**Background**

Makers of lead screws, worms and thread gauges finish their threads after hardening, when only grinding still cuts. They need a CNC external thread grinding machine that one operator can load, set and leave running. Some blanks arrive with the thread already cut.

**Goals**

- Grind work up to 180 mm in diameter, 700 mm between centres and 70 kg, loaded by overhead crane through an opening at least 750 mm wide.
- Grind right-hand and left-hand threads with lead angles up to 25°.
- Keep pitch error within 0.005 mm.
- Renew the wheel's profile in the machine, and find a thread that is already cut.

**Constraints**

- Volume: 40 machines a year.
- Wheels: 500 mm diameter, 305 mm bore, 10 to 25 mm wide, rated for 80 m/s.
- Customers' work-holding: A2-5 spindle nose, Morse 4 centres, 18 mm T-slots.
- Size with doors shut: 3.3 m wide, 3.1 m deep and 3.4 m high at most. Mass: 12 t at most.
- Supplies: 400 V three-phase and 6 bar air.
- The grinding fluid is mineral oil. A fire in the work area must be detected, and a flash must vent away from the operator.
- ISO 16089 applies. A bursting wheel must be contained. Nobody may reach a turning wheel, even after a power cut.
- The emergency stop sits 0.6 to 1.7 m above the floor.
- The maker is a machine-tool builder with machining, grinding, sheet-metal, welding, painting and assembly shops. Foundries, forges, moulders, heat treaters and component suppliers are within easy reach.

**Design reasoning**

**What a thread asks of the machine**

The work turns once while it and the wheel pass each other by one lead, and the wheel leans to the lead angle. At 3,000 rpm a 500 mm wheel runs at π × 0.5 × 50 = 78.5 m/s, just under its rating. The wheel motor gives 62 N m up to about 2,300 rpm, where it reaches its 15 kW, so the rim pulls there with 62 / 0.25 = 248 N. I take 250 N along the rim and, as an assumption, twice that square to the work. On a 180 mm blank the rim force needs 250 × 0.09 = 22.5 N m, and the workhead's motor gives 70.

**Which side travels**

The dressing spindle is bolted behind the workhead and rides with the table, its roll 110 mm left of the headstock centre's point. One lengthwise axis then serves both jobs, and needs 700 + 110 = 810 mm. I give it 950, enough for 780 between centres.

The wheelhead could travel instead. The rear bed, 1,380 wide, would then grow to about 2,190. With the 600 mm tank, the 295 mm service shelf and the 402 mm cabinet beside it, the machine would pass 3.3 m. So the table travels along x and the wheel slide only feeds across. The bed becomes a T, and the tank and the chiller stand in its two rear corners.

**Leaning the wheel without moving the cut**

The swivel axis is level, square to the work, at the work's height of 1,200 mm, and runs through the wheel's centre. With a 20 mm wheel the point of contact lies on this axis, so it stays put when the wheel leans, and grinding forces put no torque on the swivel. Other widths sit up to 5 mm off it, which the control corrects. What remains is the head's own imbalance, an estimated 445 N m.

A direct torque motor would need well over 445 N m to tilt the head. I use a 15 N m servo and a 90:1 worm instead: 15 N m × 90 × 0.65 efficiency = 878 N m. The bronze wheel is throated, so its teeth bear along lines. A spring-set ring lock of 600 N m holds the angle, and air releases it, so losing air leaves the head locked. Two taper roller bearings, with bores of 200 and 180, carry the trunnion.

**Pitch comes from scales**

Both slides run on preloaded 45 mm roller rails and 40 × 10 ball screws. Each servo pushes with 15 × 2π × 0.9 / 0.01 = 8.5 kN, far above the 500 N grinding load. An optical scale along each slide's way and an angle encoder on the work spindle close the loops, so an error in the screw's lead doesn't pass straight into the thread. Telescopic covers keep oil and grit off the ways, and crossed links space their boxes.

**Three spindles with built-in motors**

A belt could drive the wheel, but its joint and pull would disturb a flank that is finished to microns. The rotor therefore sits on the shaft between the bearings: 85 mm bores in front, 60 at the rear. Water in four channels round the stator carries heat to a 2 kW chiller. The work spindle uses the same bearings.

Hub and flange clamp the wheel on a ring from 325 to 365 mm. The hub's 31 mm spigot runs into a 22 mm recess in the flange, which lets the same parts take wheels from 10 to 25 wide.

**Holding 70 kg between points**

When an even blank is cut at its tailstock end, that centre carries half the weight, 343 N, plus 250 N downward and 500 N sideways: 776 N in all. At the socket's mouth, 65 mm from the point, that bends the 31.3 mm shank with 776 × 65 / 3,005 = 17 N/mm².

The 60° point turns the side load into 776 × tan 30° = 448 N of end thrust. Grinding also pushes lengthwise, by an assumed half of the 500 N: 448 + 250 = 698 N. At the workhead's end the driver, 54 mm off the axis, adds up to 22.5 / 0.054 = 417 N: (776 + 417) × tan 30° + 250 = 939 N. A 300 N spring would let the blank drop as soon as someone forgot to clamp the quill. The spring is therefore wound from 5 mm wire and gives 780 N on the work, too little for that end, and 995 N with the quill drawn back. The quill lever is 560 mm long, so one hand draws it with 995 × 75 / 560 = 133 N. A clamp lever locks the quill as well. The tailstock's clamp screws lean 15° and draw its tenon against the rear flank of the T-slot, which also locates the workhead.

**Oil, fire and a bursting wheel**

A hood with an 8 mm steel rim and 6 mm sides encloses the wheel except in front, where it cuts. Two feet with four M16 screws take a burst's blow into the swivel's face plate. The doors have 10 mm polycarbonate panes. A spring shoots each door's bolt, and only current draws it back, once a relay reads no voltage from the wheel motor.

Three pipes flood the cut with 100 l/min of oil. A flow switch makes the control withdraw the wheel below 60 l/min. A flame detector stops pump, mist collector and air, and releases CO2. A flap over 0.37 m² of roof opening vents a flash upward.

**Iron, sheet and shafts at 40 a year**

- Bed, slides, table, both swivel castings, workhead housing and tailstock body are grey iron, cast from foam. A foam pattern needs no draft, which suits deep ribs in small numbers. Holes in the bed's floor and windows in its ribs let the sand out of the cells.
- The nine levelling feet per machine make 360 cast bases a year. They repay a lasting pattern, and so have 1.5° of draft.
- Spindle shafts are turned from nitriding steel, nitrided and ground. Undercuts at the ground shoulders let the grinding wheel run out.
- The enclosure is mostly 2 mm steel, laser-cut and folded, on a welded frame of 40 × 40 and 80 × 40 mm tube. Flanges stop short of each other at corners, so each blank folds from one flat piece.

Rails, ball screws, bearings, motors, scales, controls, switchgear, pump, filter, chiller and mist collector are bought.

**Building from the floor up**

1. Set the bed on its feet; fit rails, screws and slides, then covers and table.
2. Build the swivel aside and lower it on. The worm lies low in its bores while its wheel goes in, and its bearings then lift it into mesh.
3. Insert the wheel spindle; add hood and wheel.
4. Mount workhead, dresser and tailstock. On the bench, a threaded rod through quill and cap draws the tailstock's spring together.
5. Slide in the coolant unit, then lower the welded frame with its inner walls over the machine.
6. Fit doors and cabinet, wire up, and close the panels.

**Check against the brief**

- Work size: met. There are 780 mm between centres, and 90 mm stay free under a 180 mm blank. The dog takes 20 mm shaft ends; other ends need dogs of their own.
- 70 kg: the centres are strong enough, as 1,193 × 65 / 3,005 = 26 N/mm² is far below the several hundred that hardened steel endures; the quill clamp's grip is to be tested. With the quill drawn back for loading, the clamp must hold the spring's 995 N; if it slips, the point jumps up to 30 mm toward the hands that guide the blank, so the drawn lever needs a catch. With the clamp lever forgotten: missed, the spring's 780 N face up to 939 N, so it must be stiffer.
- Crane loading: met in width, missed for the largest blank. The doors' tops fold back over the work and open with them, about 850 mm wide. The hook hangs 60 mm in front of the roof's edge; the largest blank has to swing 30 mm back under it. Lifted straight, it would catch there and could slip its sling, so the edge and the doors' rear track must move back more than 30 mm. The track's beam, the door locks and their cables move with them, and their room beside the wheelhead's conduit has to be worked out.
- Lead angle: met, 30° each way.
- Pitch error: to be tested. A 700 mm steel blank grows 0.008 mm per kelvin, so how closely the oil cooler must hold the temperature has to be worked out first.
- Dressing: met by the roll. Finding a thread with the probe: to be tested.
- Wheels: met, 500 mm with a 305 bore, 10 to 25 wide, at 78.5 of their 80 m/s. Work-holding: met, with an A2-5 nose, Morse 4 sockets and 18 mm T-slots.
- Size: met, 2,950 × 2,790 × 3,060 mm over handles and motor. Mass: met, 10.5 t.
- Supplies: met. Air feeds the spindle seals, swivel lock and probe.
- Burst: missed as long as the wheel can start without its hood's cover; with the cover on, to be tested. Fire and the rest of ISO 16089: to be tested.
- No access after a power cut: met, the bolts stay shot and the hatches are screwed on.
- Emergency stop: met, 1,469 mm up.
- Volume: the processes suit 40 a year; not costed.
- Left running by one operator: to be tested.

Some weak spots remain:

- The wheel's centre comes no nearer than 220 mm to the work axis, so a wheel worn to 410 mm can't reach a thread root under 30 mm.
- Pipes and hoses use an estimated 3.8 of the pump's 4 bar, which leaves too little reserve; the hose tails' 15 mm bore must widen or the pump grow.
- At the servo's peak the worm wheel's flanks see an estimated 280 N/mm²; the bronze's life at that load has to be worked out.
- The hood's cover comes off for every wheel change. Left off, it lets a burst out sideways, so a coded switch must keep the wheel from starting without it. The switch's place on the hood and its cable's way through the conduit have to be worked out.
- The oil cooler and the CO2 plant stand apart, outside the stated floor space. Does the buyer's size limit include them?

The model below still lacks five changes that I call for above: the roof's edge further back, the switch for the hood's cover, the quill lever's catch, the stiffer spring, and the wider hose tails or larger pump. The first four guard someone from harm, so I hold its release for them.

design.py (build123d, millimetres) builds the pieces and their assembly, and ends with product, the parts list, where each made piece names the folder of its shop programs. Its other words: bodies: what moves as one, the first standing still; joins: how the copies of a body hold; joints: a tree, each at 0 in the pose drawn; stops: copies that meet at the end of a range; loops: pins that close a linkage; couples: gears, screws, belts and cables; followers: pushed along until they touch; springs: their two ends; order: each copy with the way it comes from, and how far; show: about six seconds of the product at work; along: threaded on before the wire is fixed; pushed: stays until it is moved on; carries: the load of its use; yearly: how many are made in a year; spec: the ratings, loads, sizes and flows of such a product; drives: what moves each axis; tools: tool points with their payload; unit: two parts of one bought reducer or screw; harnesses: wires and cables with their ends, holds and runs, cut to length; fills: oil, gas, sand, potting or vacuum in a vessel, not drawn. Part 1 of 9:

FILE: design.py
"""CNC external thread grinder: a travelling work table (Z, C) and a tilting wheelhead on a cross slide (X, A).

x runs along the work from where the doors meet, y to the rear from the front skirt, z up from the floor.
Bed and enclosure share that datum. Each other unit has a datum of its own, about which its pieces are built;
round units have Z along their axis and Y up. A pair of numbers is a span, from and to.
"""

import math
from functools import cache
from typing import NamedTuple

from build123d import *


CUT = Mode.SUBTRACT
MACHINE = Location()
WAYS = {"+x": (1, 0, 0), "-x": (-1, 0, 0), "+y": (0, 1, 0), "-y": (0, -1, 0), "+z": (0, 0, 1), "-z": (0, 0, -1)}
PLANES = {"x": Plane.YZ, "y": Plane.XZ, "z": Plane.XY}
SIDES = (-1, 1)


def datum(point, way):
    """A frame at the point with its Z along the way; where that is level, its Y points up."""
    x_dir = (1, 0, 0) if way[1] == "z" else Vector(0, 0, 1).cross(Vector(WAYS[way]))
    return Location(Plane(origin=point, x_dir=x_dir, z_dir=WAYS[way]))


def about(middle, size):
    return middle - size / 2, middle + size / 2


def mid(span):
    return sum(span) / 2


def inset(span, by):
    return span[0] + by, span[1] - by


def spread(span, count):
    return [span[0] + k * (span[1] - span[0]) / (count - 1) for k in range(count)]


def grid(xs, ys, zs):
    """All points with these coordinates; each is one number or several."""
    xs, ys, zs = (v if isinstance(v, (tuple, list)) else [v] for v in (xs, ys, zs))
    return [(x, y, z) for x in xs for y in ys for z in zs]


def circle(d, count, z, start=0):
    angles = [math.radians(start + 360 * k / count) for k in range(count)]
    return [(d / 2 * math.cos(a), d / 2 * math.sin(a), z) for a in angles]


# ---------------------------------------------------------------- Sizes: enclosure
SHEET = 2
LEFT, RIGHT, FRONT, BACK = -1315, 1380, -25, 2535
WALL = 880  # front of the tall rear housing, and back wall of the work room
STEP = 1065  # where the cabinet begins
SKIRT = (170, 590)
STRIP_TOP, SILL, ROOF, TOP = 690, 976, 2200, 2435
JAMB = 535  # half the door opening
BAY = (-540, 780)  # wet bay of the wheelhead
BAY_MOUTH = -255
BULKHEAD = 1505
DRIP = 690  # lower edge of the inner walls, just over the bed's rim
SPLASH_LINE = [(82, SILL - 7), (82, 760), (135, DRIP)]  # of the front splash sheet, from the sill rail into the gutter
SPLASH_KNEE, SPLASH_TOP, DRIP_STRIP_Y = 770, 830, (SPLASH_LINE[0][0] + 4, WALL - 2)  # at the sides
SERVICE_OPENING = (-1160, -585), (1580, 1935)  # in the back wall
RIB_X, RIB_TOP = (-657, -558), 2242
SIDE_SEAMS, REAR_SEAM = (902, 1707), -60
CONSOLE_FRONT, CORNER, CORNER_ROLL, CORNER_RISE = -210, 118, 85, 80
BAY_SKIRT_X, BAY_SKIRT_Y, SKIRT_CORNER = 540, -140, 122
NICHE_X, NICHE_BACK, NICHE_Z = (JAMB, 1173), -58, (1233, 1970)
TRIM_BOTTOM = 1116
HATCH_Y, HATCH_Z, HATCH_W, HATCH_H = 530, 1518, 630, 985
HATCHES = [datum((RIGHT, HATCH_Y, HATCH_Z), "+x"), datum((LEFT, HATCH_Y - 70, HATCH_Z), "-x")]
GRIP_PITCH, GRIP_SPAN = 120, 520
STATUS_AT, STATUS_LENGTH = datum((-597, FRONT, 1677), "-y"), 684
HOOD_X = (-205, 910)
HOOD = [(722, TOP), (722, 2582), (738, 2598), (1080, 2598), (1280, 2537), (1280, TOP)]
DUCT_X, DUCT_FRONT, DUCT_TOP = (968, 1064), -190, 2282
JUNCTION_X, JUNCTION_Y, JUNCTION_LID = (962, 1315), 722, 2403
COLLECTOR_AT = Pos(mid(HOOD_X), 912, HOOD[2][1])
COLLECTOR_D, COLLECTOR_H, COLLECTOR_SEAM, COLLECTOR_TURN, INLET_D = 340, 400, 267, -66, 150
OUTLETS, OUTLET_D = circle(256, 12, COLLECTOR_H, 15), 50
TOWER_AT, TOWER_D, TOWER_BASE, TOWER_TIER = Pos(636, -110, ROOF), 40, 123, 65

# Frame of 40 x 40 and 80 x 40 tube, just inside the sheets
TUBE, TUBE_WALL = 40, 3
X_LEFT, X_RIGHT, X_CABINET = (LEFT + 2, LEFT + 42), (RIGHT - 42, RIGHT - 2), (1153, 1193)
Y_FRONT, Y_TRACK, Y_WALL = (2, 42), (640, 680), (WALL + 2, WALL + 42)
Y_STEP, Y_BULKHEAD, Y_BACK = (STEP - TUBE, STEP), (BULKHEAD + 2, BULKHEAD + 42), (BACK - 42, BACK - 2)
Z_WAIST, Z_SILL, Z_EAVE, Z_TOP = (555, 635), (SILL - 42, SILL - 2), (ROOF - 42, ROOF - 2), (TOP - 42, TOP - 2)
X_FRONT_SPAN, X_REAR_SPAN = (X_LEFT[1], X_RIGHT[0]), (X_LEFT[1], X_CABINET[0])
LEG_FOOT = SKIRT[0] + 5
Z_LINTEL = (680, 760)  # the coolant unit slides out under it
CORNER_POSTS = [Pos(mid(x), mid(y)) * Rot(Z=turn) for x, y, turn in ((X_LEFT, Y_FRONT, 0), (X_RIGHT, Y_FRONT, 180), (X_RIGHT, Y_STEP, -90))]
REAR_POSTS, SIDE_TOP_RAILS = ([Pos(mid(x), y) for x in (X_LEFT, X_CABINET)] for y in (mid(Y_BACK), 0))
CROSS_TOP_RAILS = [Pos(0, mid(y), mid(Z_TOP)) * Rot(X=turn) for y, turn in ((Y_WALL, 90), (Y_BULKHEAD, 0), (Y_BACK, 0))]
CORNER_SEAM, SEAM_ROWS = about(mid(Y_FRONT), 2), about(mid(Y_FRONT), 20)  # the sheets meet on post and eave, bedded in sealant
JAMB_RAILS = [Pos(side * (JAMB + 25), 0, 0) for side in SIDES]
CONSOLE_RAIL_X = (BAY_SKIRT_X + 4, 1250)
CONSOLE_STUBS = [Pos(x, 0, 0) for x in inset(CONSOLE_RAIL_X, TUBE / 2)]
SKIRT_ROW, STRIP_ROW, PANEL_ROW, PLINTH_ROWS = 576, 618, 612, (223, 569)  # heights of the rows of screws

# Sliding doors; a door's datum lies on the floor under its middle
DOOR_W, DOOR_STROKE, DOOR_TOP, BAND_Z = 544, 425, 2146, (980, 1230)  # the open handle stays 26 from the jamb
DOORS = [Pos(side * (DOOR_W / 2 + 1), 0, 0) for side in SIDES]
LEAF_Y, TRACK_HEIGHT, TRACK_LENGTH = 14, 24, 2000
LEAF_BOTTOM, LEAF_REAR = Z_SILL[1] + TRACK_HEIGHT, Y_TRACK[0] - TRACK_HEIGHT
WINDOW_W, WINDOW_H, WINDOW_Z, WINDOW_R = 302, 466, 1660, 36
PANE_LAP, PANE_ROOM = 25, 2  # the gasket wraps the edge, so that the pane can grow
HANDLE_X, HANDLE_Z, HANDLE_W, HANDLE_Y = 68, (1326, 2020), 32, (-50, -32)
HANDLE_POSTS, HANDLE_EDGE, HANDLE_FLUTE = inset(HANDLE_Z, 18), 4, ((1545, 1972), 8, 3)
LOW_TRACK_Y, HIGH_TRACK_Z = 60, 2132
TRACKS = [datum((0, LOW_TRACK_Y, Z_SILL[1]), "+z"), datum((0, Y_TRACK[0], HIGH_TRACK_Z), "-y")]
RUNNER_X, RUNNER_LENGTH, DOOR_BUFFER = about(DOOR_W / 2 + 1, 320), 80, 30
RUNNERS = [track * Pos(side * x, 0, 0) for side in SIDES for track in TRACKS for x in RUNNER_X]
BUFFER_X = (RUNNER_X[0] - (RUNNER_LENGTH + DOOR_BUFFER) / 2, RUNNER_X[1] + DOOR_STROKE + (RUNNER_LENGTH + DOOR_BUFFER) / 2)
DOOR_BUFFERS = [TRACKS[0] * Pos(side * x, 0, 0) for side in SIDES for x in BUFFER_X]
BOLT_AT, BOLT_D, BOLT_STROKE, BOLT_COLLAR = datum((0, LEAF_REAR - 10, ROOF - 104), "+y"), 12, 12, (34, 40)

# Service doors, to lubricator, chiller and air service unit, and to the filter's paper roll
SERVICE_DOORS = [datum((840, BACK, 930), "+y"), datum((LEFT, 2060, 1030), "-x")]
DOORWAY, LID_T, LID_LAP = about(0, 520), 1.5, 20
LATCH_AT, TONGUE_Z, TONGUE_W, TONGUE_HUB = Pos(DOORWAY[1] - 20, 0), (-SHEET - 3, -SHEET), 16, 12
HINGE_LENGTH, HINGE_LEAF, HINGE_RISE, HINGE_PIN, KNUCKLE_D, KNUCKLES = 450, 25, 6, 4, 10, 9

# Against fire in the grinding oil
FLAP_HINGE_X, FLAP_UPSTAND, FLAP_SWING = RIB_X[0] - 30, 40, 70  # the upstands meet the roof rib, so that the flap falls shut again
FLAP_X, FLAP_Y = (X_LEFT[1] - 7, FLAP_HINGE_X - HINGE_RISE), (50, WALL - 6)
RELIEF_X = inset(FLAP_X, LID_LAP)
RELIEF_Y = [(FLAP_Y[0] + LID_LAP, LEAF_REAR - 16), (Y_TRACK[1] + 20, FLAP_Y[1] - LID_LAP)]  # 0.37 m2, which open at 2 mbar
HINGES = ([door * Pos(DOORWAY[0] - LID_LAP - HINGE_RISE, 0) for door in SERVICE_DOORS]
          + [Pos(FLAP_HINGE_X, mid(FLAP_Y), ROOF) * Rot(Z=180)])  # with X toward what swings
DETECTOR_AT, DETECTOR_SOCKET = Pos(540, mid(Y_TRACK), Z_EAVE[0] - TUBE), datum((0, 30, -28), "+y")
EXTINGUISHER_AT, EXTINGUISHER_D, TRAP_FLANGE = Pos(0, 800, ROOF), 26, (-2 * SHEET, -SHEET)

# Console; its panels have X to the right and Z toward the operator
CONSOLE_X, CONSOLE_Z, CONSOLE_BACK, CONSOLE_SWING = (JAMB, 1151), (1237, 1965), -90, 75
PIVOT_X, PIVOT_Y, PIVOT_D, STOP_RADIUS = 590, -150, 40, 44
PIVOTS = [datum((PIVOT_X, PIVOT_Y, NICHE_Z[0]), "+z"), datum((PIVOT_X, PIVOT_Y, NICHE_Z[1]), "-z")]
BUSHES = [PIVOTS[0], PIVOTS[1] * Pos(0, 0, 1)]  # a wave washer lies over the upper one
PANEL_W, CNC_H, MCP_H, BEZEL = 483, 262, 181, 5
CNC_AT, MCP_AT = (datum((mid(CONSOLE_X), CONSOLE_FRONT, z), "-y") for z in (1704, 1448))
POCKET_X, POCKET_Z = about(mid(CONSOLE_X), 452), (1264, 1310)
SCREEN_X, SCREEN_Y = (-175, -4), (-68, 85)
LETTER_X, DIGIT_X = spread((81, 144), 4), spread((169, 211), 3)
CNC_KEYS = {  # width, height: places
    (16, 17): grid(LETTER_X + DIGIT_X, spread((-14, 99), 6) + [-75, -98], 0) + grid(LETTER_X, -52, 0) + grid(DIGIT_X[1:], -38, 0),
    (16, 14): grid(spread((-166, -12), 8) + [-201, 24], -100, 0),
    (27, 29): grid(19, spread((-42, 63), 4), 0),
}
MCP_KEY, MCP_COLUMNS = (15, 21), spread((-55, -16), 3) + spread((16, 55), 3)
MCP_KEYS = grid(spread((-128, -88), 3) + MCP_COLUMNS, (12, -20, -52), 0) + grid(MCP_COLUMNS, 44, 0) + grid(168, -53, 0)
GREEN_KEYS, RED_KEYS, AMBER_KEYS = grid((95, 138, 209), -53, 0), [(-88, 44, 0), (188.5, -53, 0)], [(116.5, -53, 0)]
STOP_AT, DIALS = (-187, 21, 0), grid((114, 187), 22, 0)

# Cabinet
CABINET_X, CABINET_Y, CABINET_Z = (X_CABINET[1], 1564), (STEP, BACK), (622, TOP)
CABINET_FACE, CABINET_DOOR, CABINET_RETURN, PLINTH_TAB_Y = 1595, 24, 50, 1975
CABINET_SWING = 105  # until the door's edge meets the return
CABINET_DOOR_Z = inset(CABINET_Z, 6)
MULLION_Y, CABINET_LIP = about(mid(CABINET_Y), 76), 35  # with the sides' returns they frame each door's opening
SEAL_W, SEAL_FREE, SEAL_Y = 14, 34, (STEP + CABINET_RETURN - 16, MULLION_Y[0] + 21)  # a shut door squeezes its seal by 5
CABINET_SEALS = [Pos(0, y, 0) for y in (0, sum(CABINET_Y) - sum(SEAL_Y))]
EARTH_STUD_Z, EARTH_DISC = 850, 2
EARTH_STUDS = {  # each is wired to the earth bar, and its wire leaves along -Y
    "Cabinet front side": datum((CABINET_X[1] - 85, STEP + SHEET, EARTH_STUD_Z), "+y"),
    "Front cabinet door": datum((CABINET_FACE - SHEET, STEP + 125, EARTH_STUD_Z), "-x"),
    "Cabinet rear side": datum((CABINET_X[1] - 85, BACK - SHEET, EARTH_STUD_Z), "-y"),
    "Rear cabinet door": datum((CABINET_FACE - SHEET, BACK - 125, EARTH_STUD_Z), "-x"),
    "Middle post-3": datum((X_CABINET[0], mid(Y_STEP), 760), "-x") * Rot(Z=-90),
    "Console box": datum((CONSOLE_X[0] + SHEET, PIVOT_Y - 20, 1480), "+x") * Rot(Z=180),
}
CABINET_PIVOTS, CABINET_PIN_D = [(CABINET_FACE - 13, y) for y in inset(CABINET_Y, 16)], 10
CABINET_PINS = [datum((*p, z), way) for p in CABINET_PIVOTS for z, way in zip(CABINET_Z, ("+z", "-z"))]
LOCKS = [datum((CABINET_FACE, mid(CABINET_Y) + 55, z), "+x") for z in (1476, 1589)]
CAM_FACE, CAM_T, CAM_RAMP, CAM_RAMP_ANGLE = -47.05, 6, 2.6, 30  # the ramp draws the door onto its seals
ISOLATOR_AT = datum((CABINET_FACE, 2130, 1543), "+x")
COOLER_X, COOLER_Y, COOLER_TOP = (1260, 1570), (1694, 2096), 2552

# Bed and feet
BED_X, BED_Y = (-1265, 1265), (100, 1000)  # the front part
STEM_X, STEM_Y = (-570, 810), (1000, 2437)  # the rear part
BED_BOTTOM, GUTTER, DECK, RIM, BED_WALL, BED_RIB, BED_TOP = 150, 560, 640, 680, 35, 28, 40
GUTTER_FALL = 1 / 100  # toward the drain, where the gutter is deepest
FOOT_TOP, FOOT_PITCH, FOOT_LAND = 96, 908, (about(0, 100), about(0, 160))
FORK_LANDS, FORK_LAND_Y = (-500, 540), (200, 420)
FEET = ([Pos(x, 280, 0) for x in (-FOOT_PITCH, 0, FOOT_PITCH)]
        + [Pos(x, y, 0) * Rot(Z=180) for x, y in ((-FOOT_PITCH, 930), (FOOT_PITCH, 930), (-500, 2350), (740, 2350))]
        + [Pos(-480, 1600, 0) * Rot(Z=-90), Pos(720, 1600, 0) * Rot(Z=90)])
FOOT_W, FOOT_Y, RAMP, WEDGE_Y, WEDGE_TOP = 136, (-132, 154), ((-102, 54), (154, 27)), (-70, 87), 76
FOOT_GROOVE, GROOVE_FLOOR, FOOT_SCREW_Z, FOOT_SEAT, FOOT_SPIGOT = 40, 20, 38, FOOT_Y[0] + 16, 30
DRAFT = 1.5  # of the sand castings
UNDERCUT, UNDERCUT_W, SHOULDER_R = 0.6, 3, 0.8  # of the ground shafts
FRAME_BRACKETS = ([datum((x, BED_Y[0], Z_WAIST[0]), "-y") for x in (-1100, 200, 1100)]
                  + [datum((x, STEM_Y[1], Z_WAIST[0]), "+y") for x in (-480, 720)])
CABINET_BRACKETS = [datum((STEM_X[1], y, Z_WAIST[0]), "+x") for y in (1150, 2340)]
BRACKET_REACH, ARM_REACH = BED_Y[0] - mid(Y_FRONT), mid(X_CABINET) - STEM_X[1]

# ---------------------------------------------------------------- Sizes: linear axes
WORK_Y, WORK_Z, CENTRE_HEIGHT = 540, 1200, 180
WHEEL_Y, WHEEL_NEAREST = 1100, 760  # the wheel's centre as drawn, clear of the dresser, and at the end of X
Z_TRAVEL, X_TRAVEL, TILT, RAPID = 950, 350, 30, 8000 / 60
SCREW_D, LEAD, JOURNAL, STUB, NUT_LENGTH, BUFFER = 40, 10, 30, 24, 114, 30
FLOOR, SEAT, RAIL_FOOT, BLOCK_TOP, CHANNEL, SLIDE_TOP = -90, -80, -10, 50, 80, 120  # heights over the ball screw's axis
RAIL_PITCH, SERVO_FACE, SERVO_TORQUE = 105, 165, 15
RAIL_SIDE = [(22.5, 0), (22.5, 12), (14.5, 20), (14.5, 23), (22.5, 31), (22.5, 34), (18.5, 38)]  # rail 45
THRUST_BEARING, JOURNAL_SEAL = (30, 62, 16), (40, 55, 7)  # 7206 and 6206
CAP_D, CAP_T, CAP_RECESS, CAP_BORE, COUPLING_ROOM, SERVO_SPIGOT = 96, 14, 10, 46, 100, (110, 7)
BRACKET_TOP, BRACKET_FOOT, BRACKET_WELL = 68, SEAT + 25, (2 * THRUST_BEARING[2] + CAP_T, SERVO_FACE - 25)
END_BLOCK_Z, NUT_BRACKET_Z, NUT_SEAT = (-CAP_T, THRUST_BEARING[2] + 1), (NUT_LENGTH / 2 - 94, NUT_LENGTH / 2 - 14), 63.05
DRIVE_PAD, FAR_PAD, PAD_W, RIB_W, DATUM_EDGE = (-20, SERVO_FACE), (-25, 30), 200, 80, 7
BLOCK_W, BLOCK_LENGTH, SLIDE_WALL, SLIDE_CEILING, APRON_TOP = 120, 140, 45, 85, 66
BLOCK_PORT, NUT_PORT = datum((0, 48, BLOCK_LENGTH / 2), "+z"), datum((46.5, 0, NUT_LENGTH / 2 - 7), "+x")
OIL_TUBE, CLIP_LOOP, CLIP_PIN = 4, (10, 0, 3), (3.5, 8)
SCALE_TOP, SCALE_X, SCALE_H, READER_Y, READER_POST_X = RAIL_FOOT + 2, (-24, 0), 50, (-75, -51), (-45, -25)
*OIL_OUTLETS, OIL_INLET = (datum((x, -8, side * 32), "-+"[side > 0] + "z") for x, side in ((-20, -1), (-20, 1), (20, -1), (0, 1), (0, -1), (20, 1)))
WALL_PORT_Y, UNION_Z, SOCKET_Z, UNION, SOCKET = 77, 120, 150, (-55, 16), (-8, 18)  # oil and the scale's signal pass the slide's wall
LOCKNUTS = {20: (32, 9.5, 1), 30: (45, 10.5, 1.5), 60: (80, 14, 2), 85: (110, 19, 2), 180: (230, 34, 3)}  # KMFE: outside, width, pitch
CAP_GAP = 0.4  # a locating cap stands this far off its housing, more than the bearings' widths stray, and so clamps their outer rings


class Feed(NamedTuple):
    """A linear axis. Its middle lies on the ball screw at half travel, with Z toward the servo."""
    middle: Location
    travel: int
    position: float  # of the slide as drawn
    gauge: int  # half the distance of the rails
    rail_holes: int
    slide_length: int

    @property
    def thread(self):
        return self.travel + NUT_LENGTH + 2 * BUFFER

    @property
    def slide(self):
        return self.middle * Pos(0, 0, self.position)

    @property
    def drive_end(self):
        return self.middle * Pos(0, 0, self.thread / 2)

    @property
    def far_end(self):
        return self.middle * Rot(Y=180) * Pos(0, 0, self.thread / 2)

    @property
    def rails(self):
        return [self.middle * Pos(side * self.gauge, RAIL_FOOT, 0) for side in SIDES]

    @property
    def blocks(self):
        """Their oil ports face the slide's middle."""
        return [self.slide * Pos(p) * Rot(Y=180 * (p[2] > 0)) for p in grid(about(0, 2 * self.gauge), RAIL_FOOT, about(0, self.slide_length - 200))]

    @property
    def rail_z(self):
        return about(0, RAIL_PITCH * self.rail_holes - 60)

    @property
    def width(self):
        return 2 * self.gauge + 180

    @property
    def aprons(self):
        return [self.slide * Pos(side * self.width / 2, 0, 0) * Rot(Y=side * 90) for side in SIDES]

    @property
    def distributor(self):
        return self.slide * Pos(self.gauge - 15, SLIDE_CEILING, 0)

    @property
    def oil_ports(self):
        return [block * BLOCK_PORT for block in self.blocks] + [self.slide * NUT_PORT]

    @property
    def clips(self):
        """They keep two oil lines and the reading head's cable, which cross the screw, up under the slide."""
        places = grid((45, -45), SLIDE_CEILING, -95) + grid((45, -45), SLIDE_CEILING, 95) + grid((-90, 75), SLIDE_CEILING, SOCKET_Z - CLIP_LOOP[0])
        return [self.slide * Pos(p) * Rot(X=90) * Rot(Z=math.copysign(90, p[2])) for p in places]

    @property
    def wall_ports(self):
        return [self.slide * datum((self.width / 2, WALL_PORT_Y, z), "+x") for z in (UNION_Z, SOCKET_Z)]

    @property
    def scale(self):
        """Its upper edge on the flank of the first rail's rib; it hangs with its lips down."""
        return self.middle * Pos(-self.gauge - RIB_W / 2, SCALE_TOP, 0)

    @property
    def reader(self):
        return self.scale * Pos(0, 0, self.position)


SLIDE_BEHIND = 650  # the wheel slide's middle behind the wheel's centre
Z_FEED = Feed(datum((0, 430, 810), "+x"), Z_TRAVEL, 0, 140, 17, 820)
X_FEED = Feed(datum((0, WHEEL_NEAREST + X_TRAVEL / 2 + SLIDE_BEHIND, DECK - FLOOR), "+y"), X_TRAVEL, WHEEL_Y - WHEEL_NEAREST - X_TRAVEL / 2, 250, 11, 700)
FEEDS = (Z_FEED, X_FEED)
SLIDES, READERS = [feed.slide for feed in FEEDS], [feed.reader for feed in FEEDS]
PLINTH_X, PLINTH_Y, X_COVER_END, X_PLINTH_W, COVER_PAD = (-1205, 1205), (180, 680), 760, 720, (360, 80, 30)
TABLE_X, TABLE_Y, TABLE_Z, T_SLOTS = (-200, 180), (SLIDE_TOP, SLIDE_TOP + 90), (-765, 830), (-90, 10, 110)
T_SLOT = [(9, 0), (9, 18), (15.5, 18), (15.5, 30)]  # T-slot 18: half widths and depths

# Telescopic covers: the first box is screwed to the bed, box 4 to the slide; crossed links keep them evenly spaced, with no side force
COVER_T, COVER_RISE, COVER_SPREAD, COVER_LOW, COVER_LAP, COVER_STACK, WIPER = 1.5, 6, 4.5, 87, 25, 15, 16
GLIDE_LENGTH, GLIDE_W, GLIDE_H, GLIDE_SOLE = 200, COVER_SPREAD - 0.2, 12, 3  # the loose boxes run on these, on the milled tracks
LINK_ARM, LINK_W, LINK_T, LINK_TOP, LINK_PIVOT, SHOULDER_D, SHOULDER = 140, 12, 3, 81, 6.5, 5.5, 3.1
LINK_LAYER, PIVOT_BLOCK, PIVOT_POST = (SHOULDER + LINK_T) / 2, COVER_LOW - LINK_TOP, COVER_LOW + 4 * COVER_RISE - LINK_TOP


class Cover(NamedTuple):
    """Its mouth is the slide's end, with Z pointing away from the slide."""
    feed: Feed
    side: int
    reach: float  # from the axis's middle to the fixed end
    first: int = 0

    @property
    def boxes(self):
        return range(self.first, 5)

    @property
    def laps(self):
        return 4 - self.first

    @property
    def mouth(self):
        return self.feed.slide * Rot(Y=90 - 90 * self.side) * Pos(0, 0, self.feed.slide_length / 2)

    @property
    def pitch(self):
        return COVER_STACK + (self.feed.travel / 2 - self.side * self.feed.position) / self.laps

    @property
    def fixed_length(self):
        return self.reach - (self.feed.travel + self.feed.slide_length) / 2 - self.laps * COVER_STACK

    @property
    def end(self):
        return self.box(self.first) * Pos(0, 0, self.fixed_length)

    def box(self, k):
        return self.mouth * Pos(0, 0, (4 - k) * self.pitch)

    def length(self, k):
        return self.feed.travel / self.laps + COVER_STACK + WIPER + 4 if k > self.first else self.fixed_length + COVER_T

    def inside(self, k):
        """Half a box's width, and its ceiling."""
        return self.feed.gauge + 75 + k * COVER_SPREAD, COVER_LOW + k * COVER_RISE

    def wiper(self, k):
        return self.box(k) * Pos(0, 0, self.length(k) - WIPER)

    @property
    def glides(self):
        return [self.box(k) * Pos(side * (self.inside(k)[0] + COVER_T / 2), FLOOR, 0) for k in self.boxes[1:-1] for side in SIDES]

    def pivot(self, k):
        """The underside of a box's pivot block, with Z up."""
        return self.box(k) * Pos(0, LINK_TOP, LINK_PIVOT) * Rot(X=-90)

    def link(self, k, layer):
        """The underside of a box's upper (0) or lower (1) link, with X toward the knee on the fixed end's side."""
        lean = math.degrees(math.asin(self.pitch / 2 / LINK_ARM))
        return self.pivot(k) * Pos(0, 0, -(layer + 1) * LINK_LAYER) * Rot(Z=180 + lean if layer else -lean)

    def end_links(self, layer):
        return [self.link(self.first, layer) * Rot(Z=180), self.link(4, layer)]

    @property
    def knees(self):
        """Each joins one box's upper link to its neighbour's lower link."""
        pairs = [pair for k in self.boxes[:-1] for pair in ((k, k + 1), (k + 1, k))]
        return {(upper, lower): self.link(upper, 0) * Pos((upper - lower) * LINK_ARM, 0, 0) for upper, lower in pairs}


Z_COVERS = [Cover(Z_FEED, side, PLINTH_X[1]) for side in SIDES]
X_COVER = Cover(X_FEED, -1, X_FEED.middle.position.Y - X_COVER_END, 2)  # three boxes do for the short travel
COVERS = Z_COVERS + [X_COVER]

# ---------------------------------------------------------------- Sizes: swivel (A)
WHEEL_AT = Pos(0, WHEEL_Y, WORK_Z)
SWIVEL = datum((0, WHEEL_Y, WORK_Z), "+y")
SHRINK, SEAT_FIT = 0.06, 0.01  # interference of the swivel's bearings and of stators, and of the smaller bearings on their shafts
ENTRY_PLAY, ENTRY = 0.5, 4  # the large seats begin with a wider step, which leads in
FACE_PLATE_D, FACE_PLATE, FACE_REGISTER = 620, (300, 350), (160.03, 10)
SWIVEL_W, SWIVEL_FOOT_W, SWIVEL_Y, SWIVEL_Z, SWIVEL_WALL, SWIVEL_CORNER = 580, 680, (DECK - FLOOR + SLIDE_TOP - WORK_Z, 260), (380, 980), 35, 40
SWIVEL_SECTION = [(side * x, y) for side in SIDES
                  for x, y in [(SWIVEL_W / 2, SWIVEL_Y[0]), (SWIVEL_W / 2, SWIVEL_Y[1] - SWIVEL_CORNER), (SWIVEL_W / 2 - SWIVEL_CORNER, SWIVEL_Y[1])][::-side]]
FOOT_WAY_TOP = WORK_Z + SWIVEL_Y[0] + 56  # the housing's foot and its screws pass under the bulkhead
SWIVEL_FRONT_BEARING, SWIVEL_REAR_BEARING, SWIVEL_REAR_SEAT, SWIVEL_SHOULDERS = (200, 310, 70), (180, 280, 64), 700, (285, 258)  # 32040, 32036
MODULE, TEETH, WORM_D, BACKLASH, GEAR_Z = 4, 90, 40, 0.3, (842, 878)
WORM_LEAD, WORM_ROOT, WORM_TIP, WORM_LENGTH, PRESSURE = math.pi * MODULE, WORM_D - 2.4 * MODULE, WORM_D + 2 * MODULE, 84, 20
WORM_GAP = WORM_LEAD / 2 - (WORM_D - WORM_ROOT) * math.tan(math.radians(PRESSURE))  # at the root
RIM_BORE, GEAR_HUB_Z, TRUNNION_THREAD = 280, (GEAR_Z[0] - 22, GEAR_Z[0] + 18), (180, 801, 765)
CORD, CORD_GROOVE, CORD_DEPTH = 4, (3, 8.4), 3  # the groove lies so far outside the gear room
WORM_DROP, WORM_SPAN = (MODULE * TEETH + WORM_D) / 2, SWIVEL_W - 2 * SERVO_FACE
WORM_Z, WORM_START = about(-WORM_SPAN / 2, WORM_LENGTH), -WORM_SPAN / 2 - 4.25 * WORM_LEAD
RIM_D, THROAT_D, ROOT_CLEARANCE, WORM_COLLAR = 370, WORM_D - 2 * MODULE, 1, 36
WORM_ENDS = [datum((side * WORM_SPAN / 2, WHEEL_Y + mid(GEAR_Z), WORK_Z - WORM_DROP), way) for side, way in ((1, "+x"), (-1, "-x"))]
KEY_HOLE, KEY_HOLE_D = (-WORM_SPAN / 2 - 105, -WORM_DROP), 60  # a key reaches the coupling's screws through it
GEAR_COVER_Z, RING_LOCK_Z, SWIVEL_ENCODER_Z, SPIGOT, GEAR_SEAL = (980, 1000), (1000, 1025), (1025, 1075), 100, (120, 12)
DRIVE_ENDS = [feed.drive_end for feed in FEEDS] + WORM_ENDS[:1]
FAR_ENDS = [feed.far_end for feed in FEEDS] + WORM_ENDS[1:]
JOURNAL_SPACERS = [end * Pos(0, 0, n * THRUST_BEARING[2]) for ends, n in ((DRIVE_ENDS, 2), (FAR_ENDS, 1)) for end in ends]
SEAL_SEATS = JOURNAL_SPACERS[:3] + [end * Pos(0, 0, END_BLOCK_Z[1]) for end in FAR_ENDS]  # the far bearings have room to grow
BEARING_CAPS = SEAL_SEATS[2:]
SUMP_X, SUMP_FLOOR = about(0, WORM_SPAN - 24), -WORM_DROP - 60
DRAIN_PLUG, SIGHT_GLASS, BREATHER = (Pos(x, y, GEAR_COVER_Z[1]) for x, y in ((-60, SUMP_FLOOR + 12), (60, 5 - WORM_DROP), (180, 170)))
KEY_PLUG = Pos(KEY_HOLE[0] - 18, KEY_HOLE[1], GEAR_COVER_Z[1])  # over the screw on the servo's side


# ---------------------------------------------------------------- Sizes: spindles
class Spindle(NamedTuple):
    """A motor spindle. Its datum is the housing's front face, with Z out of the nose."""
    at: Location
    front: tuple  # bearing: bore, outside, width
    rear: tuple
    spacer: int
    motor: tuple  # rotor bore, air gap, stator outside, length
    cap: tuple  # diameter, thickness
    rear_d: int
    leads: tuple  # their hole in the carrier: diameter, distance from the axis

    @property
    def seat(self):
        return -2 * self.front[2] - self.spacer

    @property
    def motor_z(self):
        return self.seat - 25 - self.motor[3], self.seat - 25

    @property
    def end(self):
        return self.motor_z[0] - 30

    @property
    def rear_seat(self):
        return self.end - 2 * self.rear[2]

    @property
    def back(self):
        return self.rear_seat - 1  # the rear pair floats

    @property
    def collar(self):
        return min(round(1.2 * self.front[0]), 93)  # within the tapped holes of an A2-5 nose

    @property
    def register(self):
        """Diameter and depth of the recess that centres the cap."""
        return self.front[1] + 8, 4

    @property
    def purge(self):
        return datum((0, self.cap[0] / 2, 8), "+y")

    @property
    def threads(self):
        """For the locknuts: diameter, from the free end, to the undercut."""
        return [(d, seat - max(least, LOCKNUTS[d][1] + 1), seat - 1) for d, seat, least in ((self.front[0], self.seat, 16), (self.rear[0], self.rear_seat, 13))]

    @property
    def seats(self):
        """Ground diameters of the shaft: rear pair, rotor, front pair."""
        return self.rear[0] + SEAT_FIT, self.motor[0] + SHRINK * 2 / 3, self.front[0] + SEAT_FIT

    def on(self, *zs):
        return [self.at * Pos(0, 0, z) for z in zs]


HEAD_TIP, BETWEEN_CENTRES, CENTRES_RANGE, CENTRE_OUT = -325, 400, (150, 780), 65
NOSE_FACE, NOSE_END, NOSE_CIRCLE, NOSE_D, NOSE_FLANGE, NOSE_TAPER = 42, 55, 104.8, 82.563, 133, 1 / 4  # A2-5 nose
NOSE_HOLES = circle(NOSE_CIRCLE, 12, 0, -90)  # the first takes the drive button
BUTTON_AT, BUTTON_D, BUTTON_Z = Pos(0, -NOSE_CIRCLE / 2, NOSE_FACE), 15.9, (-6, 5)
MORSE_D, MORSE_TAPER, MORSE_LENGTH, MORSE_DEPTH = 31.267, 0.0519, 102.5, 107  # MT4
MORSE_GRIP = 0.012  # interference of a centre that is knocked home
WORKHEAD = Spindle(datum((HEAD_TIP - CENTRE_OUT - NOSE_END, WORK_Y, WORK_Z), "+x"), (85, 130, 22), (60, 95, 18), 26,
                   (65, 122, 210, 110), (180, 20), 250, (16, 84))
WHEEL_OUT, WHEEL_D, WHEEL_W, WHEEL_BORE, FLANGE_D = 75, 500, 20, 305, 365
WHEEL_WIDTHS = (10, 25)  # of the wheels that hub and flange clamp
HUB_SPIGOT = WHEEL_WIDTHS[1] + 6  # it centres the flange over the widest wheel
FLANGE_RECESS = HUB_SPIGOT - WHEEL_WIDTHS[0] + 1  # its floor stays off the spigot over the narrowest
FLANGE_T, FLANGE_CIRCLE, FLANGE_RELIEF = 40, 285, (325, 1.5)  # both faces are relieved round the bore, and clamp the wheel on a ring 20 wide
WHEELHEAD = Spindle(datum((WHEEL_OUT, WHEEL_Y, WORK_Z), "-x"), WORKHEAD.front, WORKHEAD.rear, WORKHEAD.spacer, (65, 102, 170, 240), (180, 21), 198, (18, 62))
HEADS = (WORKHEAD, WHEELHEAD)  # they share their bearings
DRESSER_BEHIND = 230
DRESSER = Spindle(WORKHEAD.at * Pos(DRESSER_BEHIND, 0, -30), (30, 55, 13), (20, 42, 12), 14, (25, 38, 64, 70), (90, 20), 90, (6, 26.5))
WORKHEAD_W, DRIVER_Z, DOG_Z, WORK_D, WORK_END_D, WORK_LEAD = 260, (NOSE_FACE, 69), (125, 141), 40, 20, 12
WHEEL_Z, HUB_TAPER, HUB_Z, SLEEVE_D, BOSS_D, BOSS_X = about(WHEEL_OUT, WHEEL_W), (65, 54), (30, 85), 200, 250, (WHEEL_OUT + 20, 395)
HUB_RELIEF = (WHEEL_BORE / 2 - UNDERCUT, FLANGE_RELIEF[0] / 2), about(WHEEL_Z[0], 2 * FLANGE_RELIEF[1])  # it also undercuts the spigot
HEAD_GROOVE = about(FLANGE_CIRCLE / 2, 17), (WHEEL_Z[1] + FLANGE_T - 10, WHEEL_Z[1] + FLANGE_T)  # for the flange's screws
ROLL_Z, ROLL_D, ROLL_BORE = (25, 55), 100, 25
TENON, WORKHEAD_FOOT, SPINDLE_BORE, ENCODER_SEAT, DRESSER_FOOT, DRESSER_FLANGE = (17.97, 8), 26, 24, 50, WORKHEAD_W / 2 - DRESSER_BEHIND, 18
FORK_FLANGE, FORK_FLOOR, ENCODER_FLANGE = DRIVER_Z[1] + 12, DOG_Z[0] - 6, 12
HUB_THREAD, HUB_PITCH, HUB_NUT, ROLL_THREAD = (36, HUB_Z[1] + 23, HUB_Z[1] + 3), 1.5, (5, 18), (20, ROLL_Z[1] + 11, ROLL_Z[1] + 0.5)
KEY_W, KEY_H, KEY_Z, KEY_FLOOR, KEYWAY_R = 10, 8, (45, 77), 24.5, 0.5  # DIN 6885 A
PULLER_HOLES = [Pos(p) for p in circle(180, 3, HUB_Z[1] + 1)]  # M12 in the hub: for the puller that draws it off the taper, and for the lifting arm
HOIST_X = -60  # a lug under the track beam, from which a lever hoist swings the wheel set onto the table
JACKET, CHANNEL_W = spread((45, WHEELHEAD.motor[3] - 45), 4), 40  # its four channels
JACKET_LEAK, O_RING, O_RING_GROOVE = inset((0, WHEELHEAD.motor[3]), 12), 3, (4.1, 2.3)  # at each end, a leak groove between two O-rings
JACKET_RINGS = [z for leak in JACKET_LEAK for z in about(leak, 13)]
WEEP_HOLES = [datum((0, -SLEEVE_D / 2, WHEELHEAD.motor_z[0] + z), "-y") for z in JACKET_LEAK]
JACKET_PORTS = [datum((0, SLEEVE_D / 2 - 1, z), "+y") for z in inset(WHEELHEAD.motor_z, 35)]  # on spot faces
BORE_RELIEFS = [(JACKET_PORTS, 14, 4, 1.2), (WEEP_HOLES, 4, 2.2, 0.8)]  # holes, floor, ramp, depth: the O-rings pass clear of the holes' edges
WORK_SOCKETS = [datum((102, 0, WORKHEAD.back - z), "+x") for z in (26, 52)]
REAR_FLANGE, WORK_CUP, WHEEL_CUP, DRESSER_CUP, CENTRE_HOLE = 12, (190, 64), (88, 44), (36, 26), 6  # the covers' cups: diameter, depth
KNOCK_OUT = datum((0, 0, WORKHEAD.back - 77), "-z")  # with its plug out, a bar passes through the spindle to the centre
DRESSER_SOCKET, SOCKET_FACE = datum((0, 0, DRESSER.back - 34), "-z"), WHEELHEAD.back - 58
SOCKETS = [feed.wall_ports[1] for feed in FEEDS] + [WORKHEAD.at * place for place in WORK_SOCKETS] + [DRESSER.at * DRESSER_SOCKET]
GUARD_X, GUARD_R, GUARD_T, GUARD_COVER_T = (-60, 48), 270, 8, 6  # walls for a wheel 500 x 25 that bursts at 80 m/s
BALANCER_Z, BALANCER_FLANGE = (HUB_Z[1] + 1, HUB_Z[1] + 46), 15
SENDER_AT, SENDER_D, SENDER_GAP, SENDER_SOCKET = datum((GUARD_X[0] - GUARD_COVER_T, 0, 0), "-x"), 50, 1.5, datum((0, 50, 8), "+y")
SENSOR_ANGLE, SENSOR_H = 60, 34  # the vibration sensor stands over the front bearings, between two screws
SENSOR_AT = Rot(Z=SENSOR_ANGLE) * datum((0, BOSS_D / 2 - 1, -10), "+y")
GUARD_LINE = [(-168, 212), (-110, GUARD_R), (110, GUARD_R), (GUARD_R, 110), (GUARD_R, -110), (110, -GUARD_R), (-82, -GUARD_R)]
GUARD_POST_D, GUARD_POST_SEATS = 16, {135: (-140, 240), 45: (190, 190), -45: (190, -190), -90: (0, -GUARD_R)}  # the way a flat of the rim faces: the place on it
GUARD_POSTS = [(y + u, z + v) for angle, (y, z) in GUARD_POST_SEATS.items() for u, v, _ in circle(2 * GUARD_T + GUARD_POST_D, 1, 0, angle)]
GUARD_BACK_X, GUARD_FOOT, GUARD_FOOT_Z = (GUARD_X[1], GUARD_X[1] + 6), (50, 30, 110), 185  # two feet take a burst wheel's blow to the face plate
GUARD_FEET = [Pos(GUARD_BACK_X[1] + GUARD_FOOT[0] / 2, FACE_PLATE[0], side * GUARD_FOOT_Z) for side in SIDES]
WHEEL_WEAR, NOZZLE_SLIDE_Z, NOZZLE_SCREW_Y = 45, (GUARD_R + GUARD_T, GUARD_R + GUARD_T + 5), 3  # the nozzles are set back as the wheel's radius wears
GUARD_BAY = WHEEL_WEAR - WHEEL_D / 2 + 70  # the cover's front edge clears the turning work driver when the wheel is worn out
NOZZLE_SCREW_X, NOZZLE_SLOT_W = about(0, 56), 6.6
NOZZLE_SLOTS = [[(x, y) for y in inset((NOZZLE_SCREW_Y - WHEEL_WEAR, NOZZLE_SCREW_Y), (NOZZLE_SLOT_W - 6) / 2)] for x in NOZZLE_SCREW_X]
MANIFOLD_W, MANIFOLD_Y, MANIFOLD_Z, NOZZLE_X = 84, (-100, -56), (NOZZLE_SLIDE_Z[1], NOZZLE_SLIDE_Z[1] + 38), (-24, 0, 24)
COOLANT_PORT, NOZZLE_Z = Pos(0, MANIFOLD_Y[1] - 19, MANIFOLD_Z[1]), MANIFOLD_Z[0] + 15
GALLERY = datum((-MANIFOLD_W / 2, COOLANT_PORT.position.Y, NOZZLE_Z), "-x")  # a plugged cross hole feeds the pipes
GALLERY_BORE = 12.5, MANIFOLD_W - 12
NOZZLE_LINE, NOZZLE_D, NOZZLE_BEND = [(0, MANIFOLD_Y[0] + 8, NOZZLE_Z), *grid(0, 1 - WHEEL_D / 2, (NOZZLE_Z, 110))], 10, 40  # straight into the nip
NOZZLE_LEAN = 4  # the outer jets meet the flanks of the wheel's rib
NOZZLES = [WHEEL_AT * Pos(x, 0, NOZZLE_Z) * Rot(Y=k * NOZZLE_LEAN) * Pos(0, 0, -NOZZLE_Z) for k, x in enumerate(NOZZLE_X, -1)]
PROBE_AT, PROBE_STROKE = WHEEL_AT * Pos(GUARD_X[1] + 24, -GUARD_R, 0) * Rot(X=-45), 100
PROBE_CASE, PROBE_TABLE, PROBE_STOP = (215, 405), (200, 400), 288  # of the air slide table, along its stroke
PROBE_GUIDE = [(8, -25), (8, -28), (12, -32), (8, -36)]  # half its rail, with the vee for the crossed rollers

# Tailstock; its datum is the point of its centre
TAIL = datum((HEAD_TIP + BETWEEN_CENTRES, WORK_Y, WORK_Z), "+x")
TAIL_Z, TAIL_W, QUILL_D, QUILL_END, QUILL_STROKE, QUILL_PIN, SPRING_SEAT = (115, 340), 110, 70, 290, 30, 205, 220
TAIL_FOOT, QUILL_FIT, QUILL_BORE, QUILL_WIPER, QUILL_SPRING = 35, QUILL_D - 0.03, 20, (80, 7), (46, 5, 13, 230)  # spring: outside, wire, coils, free length
QUILL_PIN_D, QUILL_PIN_LENGTH, QUILL_PIN_THREAD = 12, 55, 22
LEVER_PIVOT, LEVER_LENGTH = (-75, QUILL_PIN + QUILL_STROKE / 2), 560  # 105 to 133 N at the knob
QUILL_CLAMP = datum((0, QUILL_FIT / 2, QUILL_PIN), "+y")  # its tip presses the quill into the bottom of its bore, on the work or drawn back
LEVER_LAND, PIN_SLOT = ((LEVER_PIVOT[0] - 22, 22), about(LEVER_PIVOT[1], 76)), ((0, QUILL_PIN - 3), (0, QUILL_PIN + QUILL_STROKE - 0.05), 12.1)
TAIL_FIXTURE = [(-120, z) for z in inset(TAIL_Z, 20)]  # for the milling fixture
LEVER_LEAN = math.degrees(math.atan(QUILL_STROKE / 2 / -LEVER_PIVOT[0]))
LEVER_AT = TAIL * Pos(-TAIL_W / 2 - 0.5, *LEVER_PIVOT) * Rot(X=-LEVER_LEAN)
CLAMP_X, CLAMP_Z, NIPPLE_AT = T_SLOTS[1] - T_SLOTS[2], inset(TAIL_Z, 40), datum((0, TAIL_W / 2, 170), "+y")
# The clamp screws lean, and so draw the tenon onto the rear flank of its slot, the datum of both heads; X follows Z to take out what taper is left
CLAMP_LEAN = 15
CLAMP_BAR_AT = TAIL * Pos(CLAMP_X, -CENTRE_HEIGHT, 0)

# ---------------------------------------------------------------- Sizes: fluid units and switchgear
TANK_X, TANK_Y, TANK_Z = (-1240, -640), (1130, 2440), (TUBE, 330)
TANK_LID, FILTER_Y, FILTER_TOP, SEPARATOR_Y, PUMP_Y = TANK_Z[1] + 3, (1150, 2050), 450, (1170, 1520), 2250
DRAIN_X = about(mid(TANK_X), 280)  # 100 l/min stand 23 deep in it, 57 under the deck
SPOUT_END, SPOUT_LIP, SPOUT_WALL, SPOUT_NOSE = SEPARATOR_Y[0] + 45, GUTTER - 8, 18, GUTTER - 31
TANK_BOSSES, TANK_BOSS = [datum((TANK_X[0], TANK_Y[1] - 90, z), "-x") for z in (TANK_Z[0] + 24, TANK_Z[1] - 35)], 15  # drain, level glass
COOLER_PORTS = [datum((TANK_X[0], y, 220), "-x") for y in (1400, 2200)]  # from and to an 8 kW oil cooler with its own pump, which stands apart
CLEAN_OUT = (TANK_X[0] + 40, TANK_X[0] + 180), (FILTER_Y[1] + 34, TANK_Y[1] - 44)
BIN_X, BIN_Y, BIN_Z = inset(TANK_X, 62), (TANK_Y[0] - 108, TANK_Y[0] - 2), (113, 380)
SHELF_X, SHELF_Y, SHELF_TOP = (850, 1145), (1090, 2420), Z_WAIST[0] + 4
CHILLER_Y, LUBRICATOR_Y = (1530, 2080), (2095, 2265)
CHILLER_X, CHILLER_TOP, CHILLER_FAN = inset(SHELF_X, 12), SHELF_TOP + 680, 230
EXHAUST_Y, EXHAUST_Z = (1660, BACK - 2 * SHEET), (CHILLER_TOP, CHILLER_TOP + 200)  # the chiller's warm air leaves by the rear panel
PLATE = datum((CABINET_X[0] + 25, mid(CABINET_Y), 0), "+x")  # the mounting plate's face
PLATE_X, PLATE_Y = (-670, 670), (720, 2240)
DIN_ROWS, DUCT_ROWS, DRIVE_ROW, EARTH_ROW, ROW_LENGTH, SIDE_DUCT = (ISOLATOR_AT.position.Z, 1240, 930), (1680, 1405, 1075), 1980, 770, 1100, 600
COLUMN, DRIVE_H, DRIVE_D, SHAFT_REACH = 55, 380, 270, CABINET_FACE - CABINET_X[0] - 45  # the devices stand in line with the ducts' slots
DUCTS = [Pos(0, y) for y in DUCT_ROWS] + [Pos(side * SIDE_DUCT, DUCT_ROWS[2] + 9 * COLUMN) * Rot(Z=90) for side in SIDES]


class Device(NamedTuple):
    """A unit on the mounting plate: width, height and depth, and for each copy its column and the height of its row."""
    size: tuple
    seats: list

    @property
    def places(self):
        return [PLATE * Pos(column * COLUMN, row) for column, row in self.seats]


def in_row(row, *columns):
    return [(column, row) for column in columns]


DRIVE_UNITS = {name: Device((width, DRIVE_H, DRIVE_D), in_row(DRIVE_ROW, *columns)) for name, width, *columns in (
    ("Line filter", 150, 7), ("Line module", 150, 4), ("Wheel drive", 100, 1), ("Axis drive", 75, -1, -3, -5, -7),
    ("Dresser drive", 50, -9), ("Balancing module", 50, 9))}  # the axes: A, X, Z, C

RAIL_DEVICES = {
    "Isolator": Device((70, 100, 75), in_row(DIN_ROWS[0], 6)),
    "Power block": Device((105, 90, 76), in_row(DIN_ROWS[2], 8) + in_row(DIN_ROWS[0], 4)),
    "Main breaker": Device((54, 90, 76), in_row(DIN_ROWS[0], 2)),
    "Breaker": Device((54, 90, 70), in_row(DIN_ROWS[0], 1, 0, -1)),
    "Line contactor": Device((54, 114, 135), in_row(DIN_ROWS[0], 9, 8)),
    "Motor starter": Device((45, 130, 105), in_row(DIN_ROWS[0], -3, -4, -5, -6, -7)),
    "Power supply": Device((70, 125, 130), in_row(DIN_ROWS[1], -8)),
    "Safety relay": Device((90, 100, 120), in_row(DIN_ROWS[1], -6)),
    "Signal module": Device((300, 150, 60), in_row(DIN_ROWS[1], -1)),
    "Terminal strip": Device((372, 56, 60), in_row(DIN_ROWS[2], -5, 3)),
}
DEVICES = DRIVE_UNITS | RAIL_DEVICES | {"Earth bar": Device((400, 20, 20), in_row(EARTH_ROW, -1))}
EARTH_WAYS = spread(about(0, 342), 20)  # the middle ones serve the mounting plate, the outer ones the studs and the bed
PLATE_TIES = {side: grid([side * x for x in (330, 560)], EARTH_ROW - 34, 0) for side in SIDES}  # each between two slots, for the earth wires to the sides
SENSING_TIES = grid(120, about(DRIVE_ROW, DRIVE_H + 20), 0)  # likewise, for the standstill module's wires beside the wheel drive

# ---------------------------------------------------------------- Sizes: ways of cables and hoses
UPRIGHT, STUB_LENGTH = Rot(Z=90), 12
PUMP_AT, PUMP_PORT, PUMP_GLAND = Pos(mid(TANK_X), PUMP_Y, TANK_LID), datum((95, 0, 45), "+x"), datum((0, 132, 215), "+y")
FLOW_SWITCH_AT, FLOW_SWITCH_LENGTH, FLOW_SOCKET = PUMP_AT * PUMP_PORT, 60, datum((42, 0, 28), "+x")
PUMP_OUTLET = FLOW_SWITCH_AT * Pos(0, 0, FLOW_SWITCH_LENGTH)
FILTER_GLAND, SEPARATOR_GLAND = datum((TANK_X[0] + 50, 1950, 400), "-x"), datum((TANK_X[0] + 70, SEPARATOR_Y[0] + 255, FILTER_TOP + 88), "+y")
CHILLER_PORTS = [datum((x, CHILLER_Y[0] + 16, SHELF_TOP + 560), "-y") for x in about(mid(SHELF_X) + 20, 70)]
CHILLER_GLAND = datum((1060, CHILLER_Y[1] - 16, 820), "+y")
LUBRICATOR_PORTS = [datum((mid(SHELF_X) - 97, y, SHELF_TOP + 150), "-x") for y in about(mid(LUBRICATOR_Y), 40)]
LUBRICATOR_SOCKET = datum((mid(SHELF_X) - 30, LUBRICATOR_Y[1] - 14, SHELF_TOP + 190), "+y")
AIR_AT, AIR_PORTS = datum((230, BULKHEAD + SHEET, 1830), "+y"), [Pos(x, 0, 76) for x in spread((105, -105), 8)]
AIR_SERVICE_AT = datum((X_CABINET[0], mid(Y_BACK), 1080), "-x")  # on the rear post, just inside the service door
AIR_INLET, AIR_OUTLET = datum((55, -37, 32), "-y"), datum((242, 0, 32), "+x")
PROBE_PORTS = [datum((30, 0, z), "+x") for z in (225, 345, 285)]  # air, air, reed switches
LOCK_PORT, SWIVEL_SOCKET = datum((141, 0, mid(RING_LOCK_Z)), "+x"), datum((97, 0, SWIVEL_ENCODER_Z[0] + 30), "+x")
LOCK_SOCKET, LAMP_SOCKET = (datum((x, Y_TRACK[1] + 10, ROOF - 102), "+y") for x in (0, -700))
COLLECTOR_GLAND, COLLECTOR_DRAIN = datum((0, 98, 30), "+y"), Rot(Z=25) * datum((0, COLLECTOR_D / 2 + 9, 24), "+y")
DRAIN_NIPPLE, DRAIN_NIPPLE_D, DRAIN_NIPPLE_H, DRAIN_BORE = datum((100, BULKHEAD - 30, TOP), "+z"), 14, 28, 8

CHAIN_W, CHAIN_H, CHAIN_R, CHAIN_PITCH, CHAIN_GAP, CHAIN_OUT, CHAIN_TIE = 90, 40, 100, 45, 30, 140, 42
CHAIN_BASE, TROUGH_T, ARM_T = CHAIN_H / 2 + 2, 3, 4


class Chain(NamedTuple):
    """An energy chain. Its datum is the middle of its bend as drawn, with X along its strands and Z up."""
    at: Location
    lower: int
    upper: int

    @property
    def length(self):
        return self.lower + self.upper + math.pi * CHAIN_R

    @property
    def ends(self):
        """The fixed and the moving mouth, each with Z toward what it is screwed to."""
        return [self.at * Pos(self.lower, 0, -CHAIN_R) * Rot(X=180), self.at * Pos(self.upper, 0, CHAIN_R)]


CHAINS = Z_CHAIN, X_CHAIN = (Chain(Pos(-925, Z_FEED.middle.position.Y + TABLE_X[1] + CHAIN_OUT, DRIP + CHAIN_BASE + CHAIN_R), 290, 290),
                             Chain(Pos(-SWIVEL_W / 2 - CHAIN_OUT, 2050, DECK + TROUGH_T + CHAIN_BASE + CHAIN_R) * Rot(Z=-90), 220, 70))
CHAIN_ENDS = Z_CHAIN.ends + X_CHAIN.ends
CHAIN_ARMS = [chain.ends[1] * Pos(-25, 0, CHAIN_BASE) * Rot(Z=turn) for chain, turn in zip(CHAINS, (0, 180))]
Z_TROUGH_X, SERVO_WAY_Y = (-1200, -600), 624
MAST_X, MAST_WEB, MAST_Z = (140, 230), 140, (110, 400)
CONDUIT_ENDS = [WHEEL_AT * Pos(mid(MAST_X), 40, MAST_Z[1]), Pos(560, 1400, 1800)]
CONDUIT_BORE, CONDUIT_D, CONDUIT_NECK, COOLANT_HOSE, ELBOW_AT = 36, 48, 45, 27, Pos(-60, BULKHEAD, 1650)
ELBOW_LINE, HOSE_TAIL_BORE = [(0, 42, 0), (0, -50, 0), (0, -50, 70)], 15  # of a tail for hose 19

TRAY_W, TRAY_DEPTH, TRAY_LENGTH, LANE, STATION = 250, 60, 1300, 40, 200  # five lanes, and seven stations for ties
TRAYS = [datum((BAY[0], 1380, 1480), "-x") * UPRIGHT, datum((mid(BAY), BULKHEAD + SHEET, 2260), "+y"), datum((BAY[1] + SHEET, 1380, 1480), "+x") * UPRIGHT]
HIGH_ENTRY, LOW_ENTRY = 2340, 675
ENTRY_NAMES = {10: "Small cable entry", 15: "Middle cable entry", 21: "Cable entry", 32: "Large cable entry"}
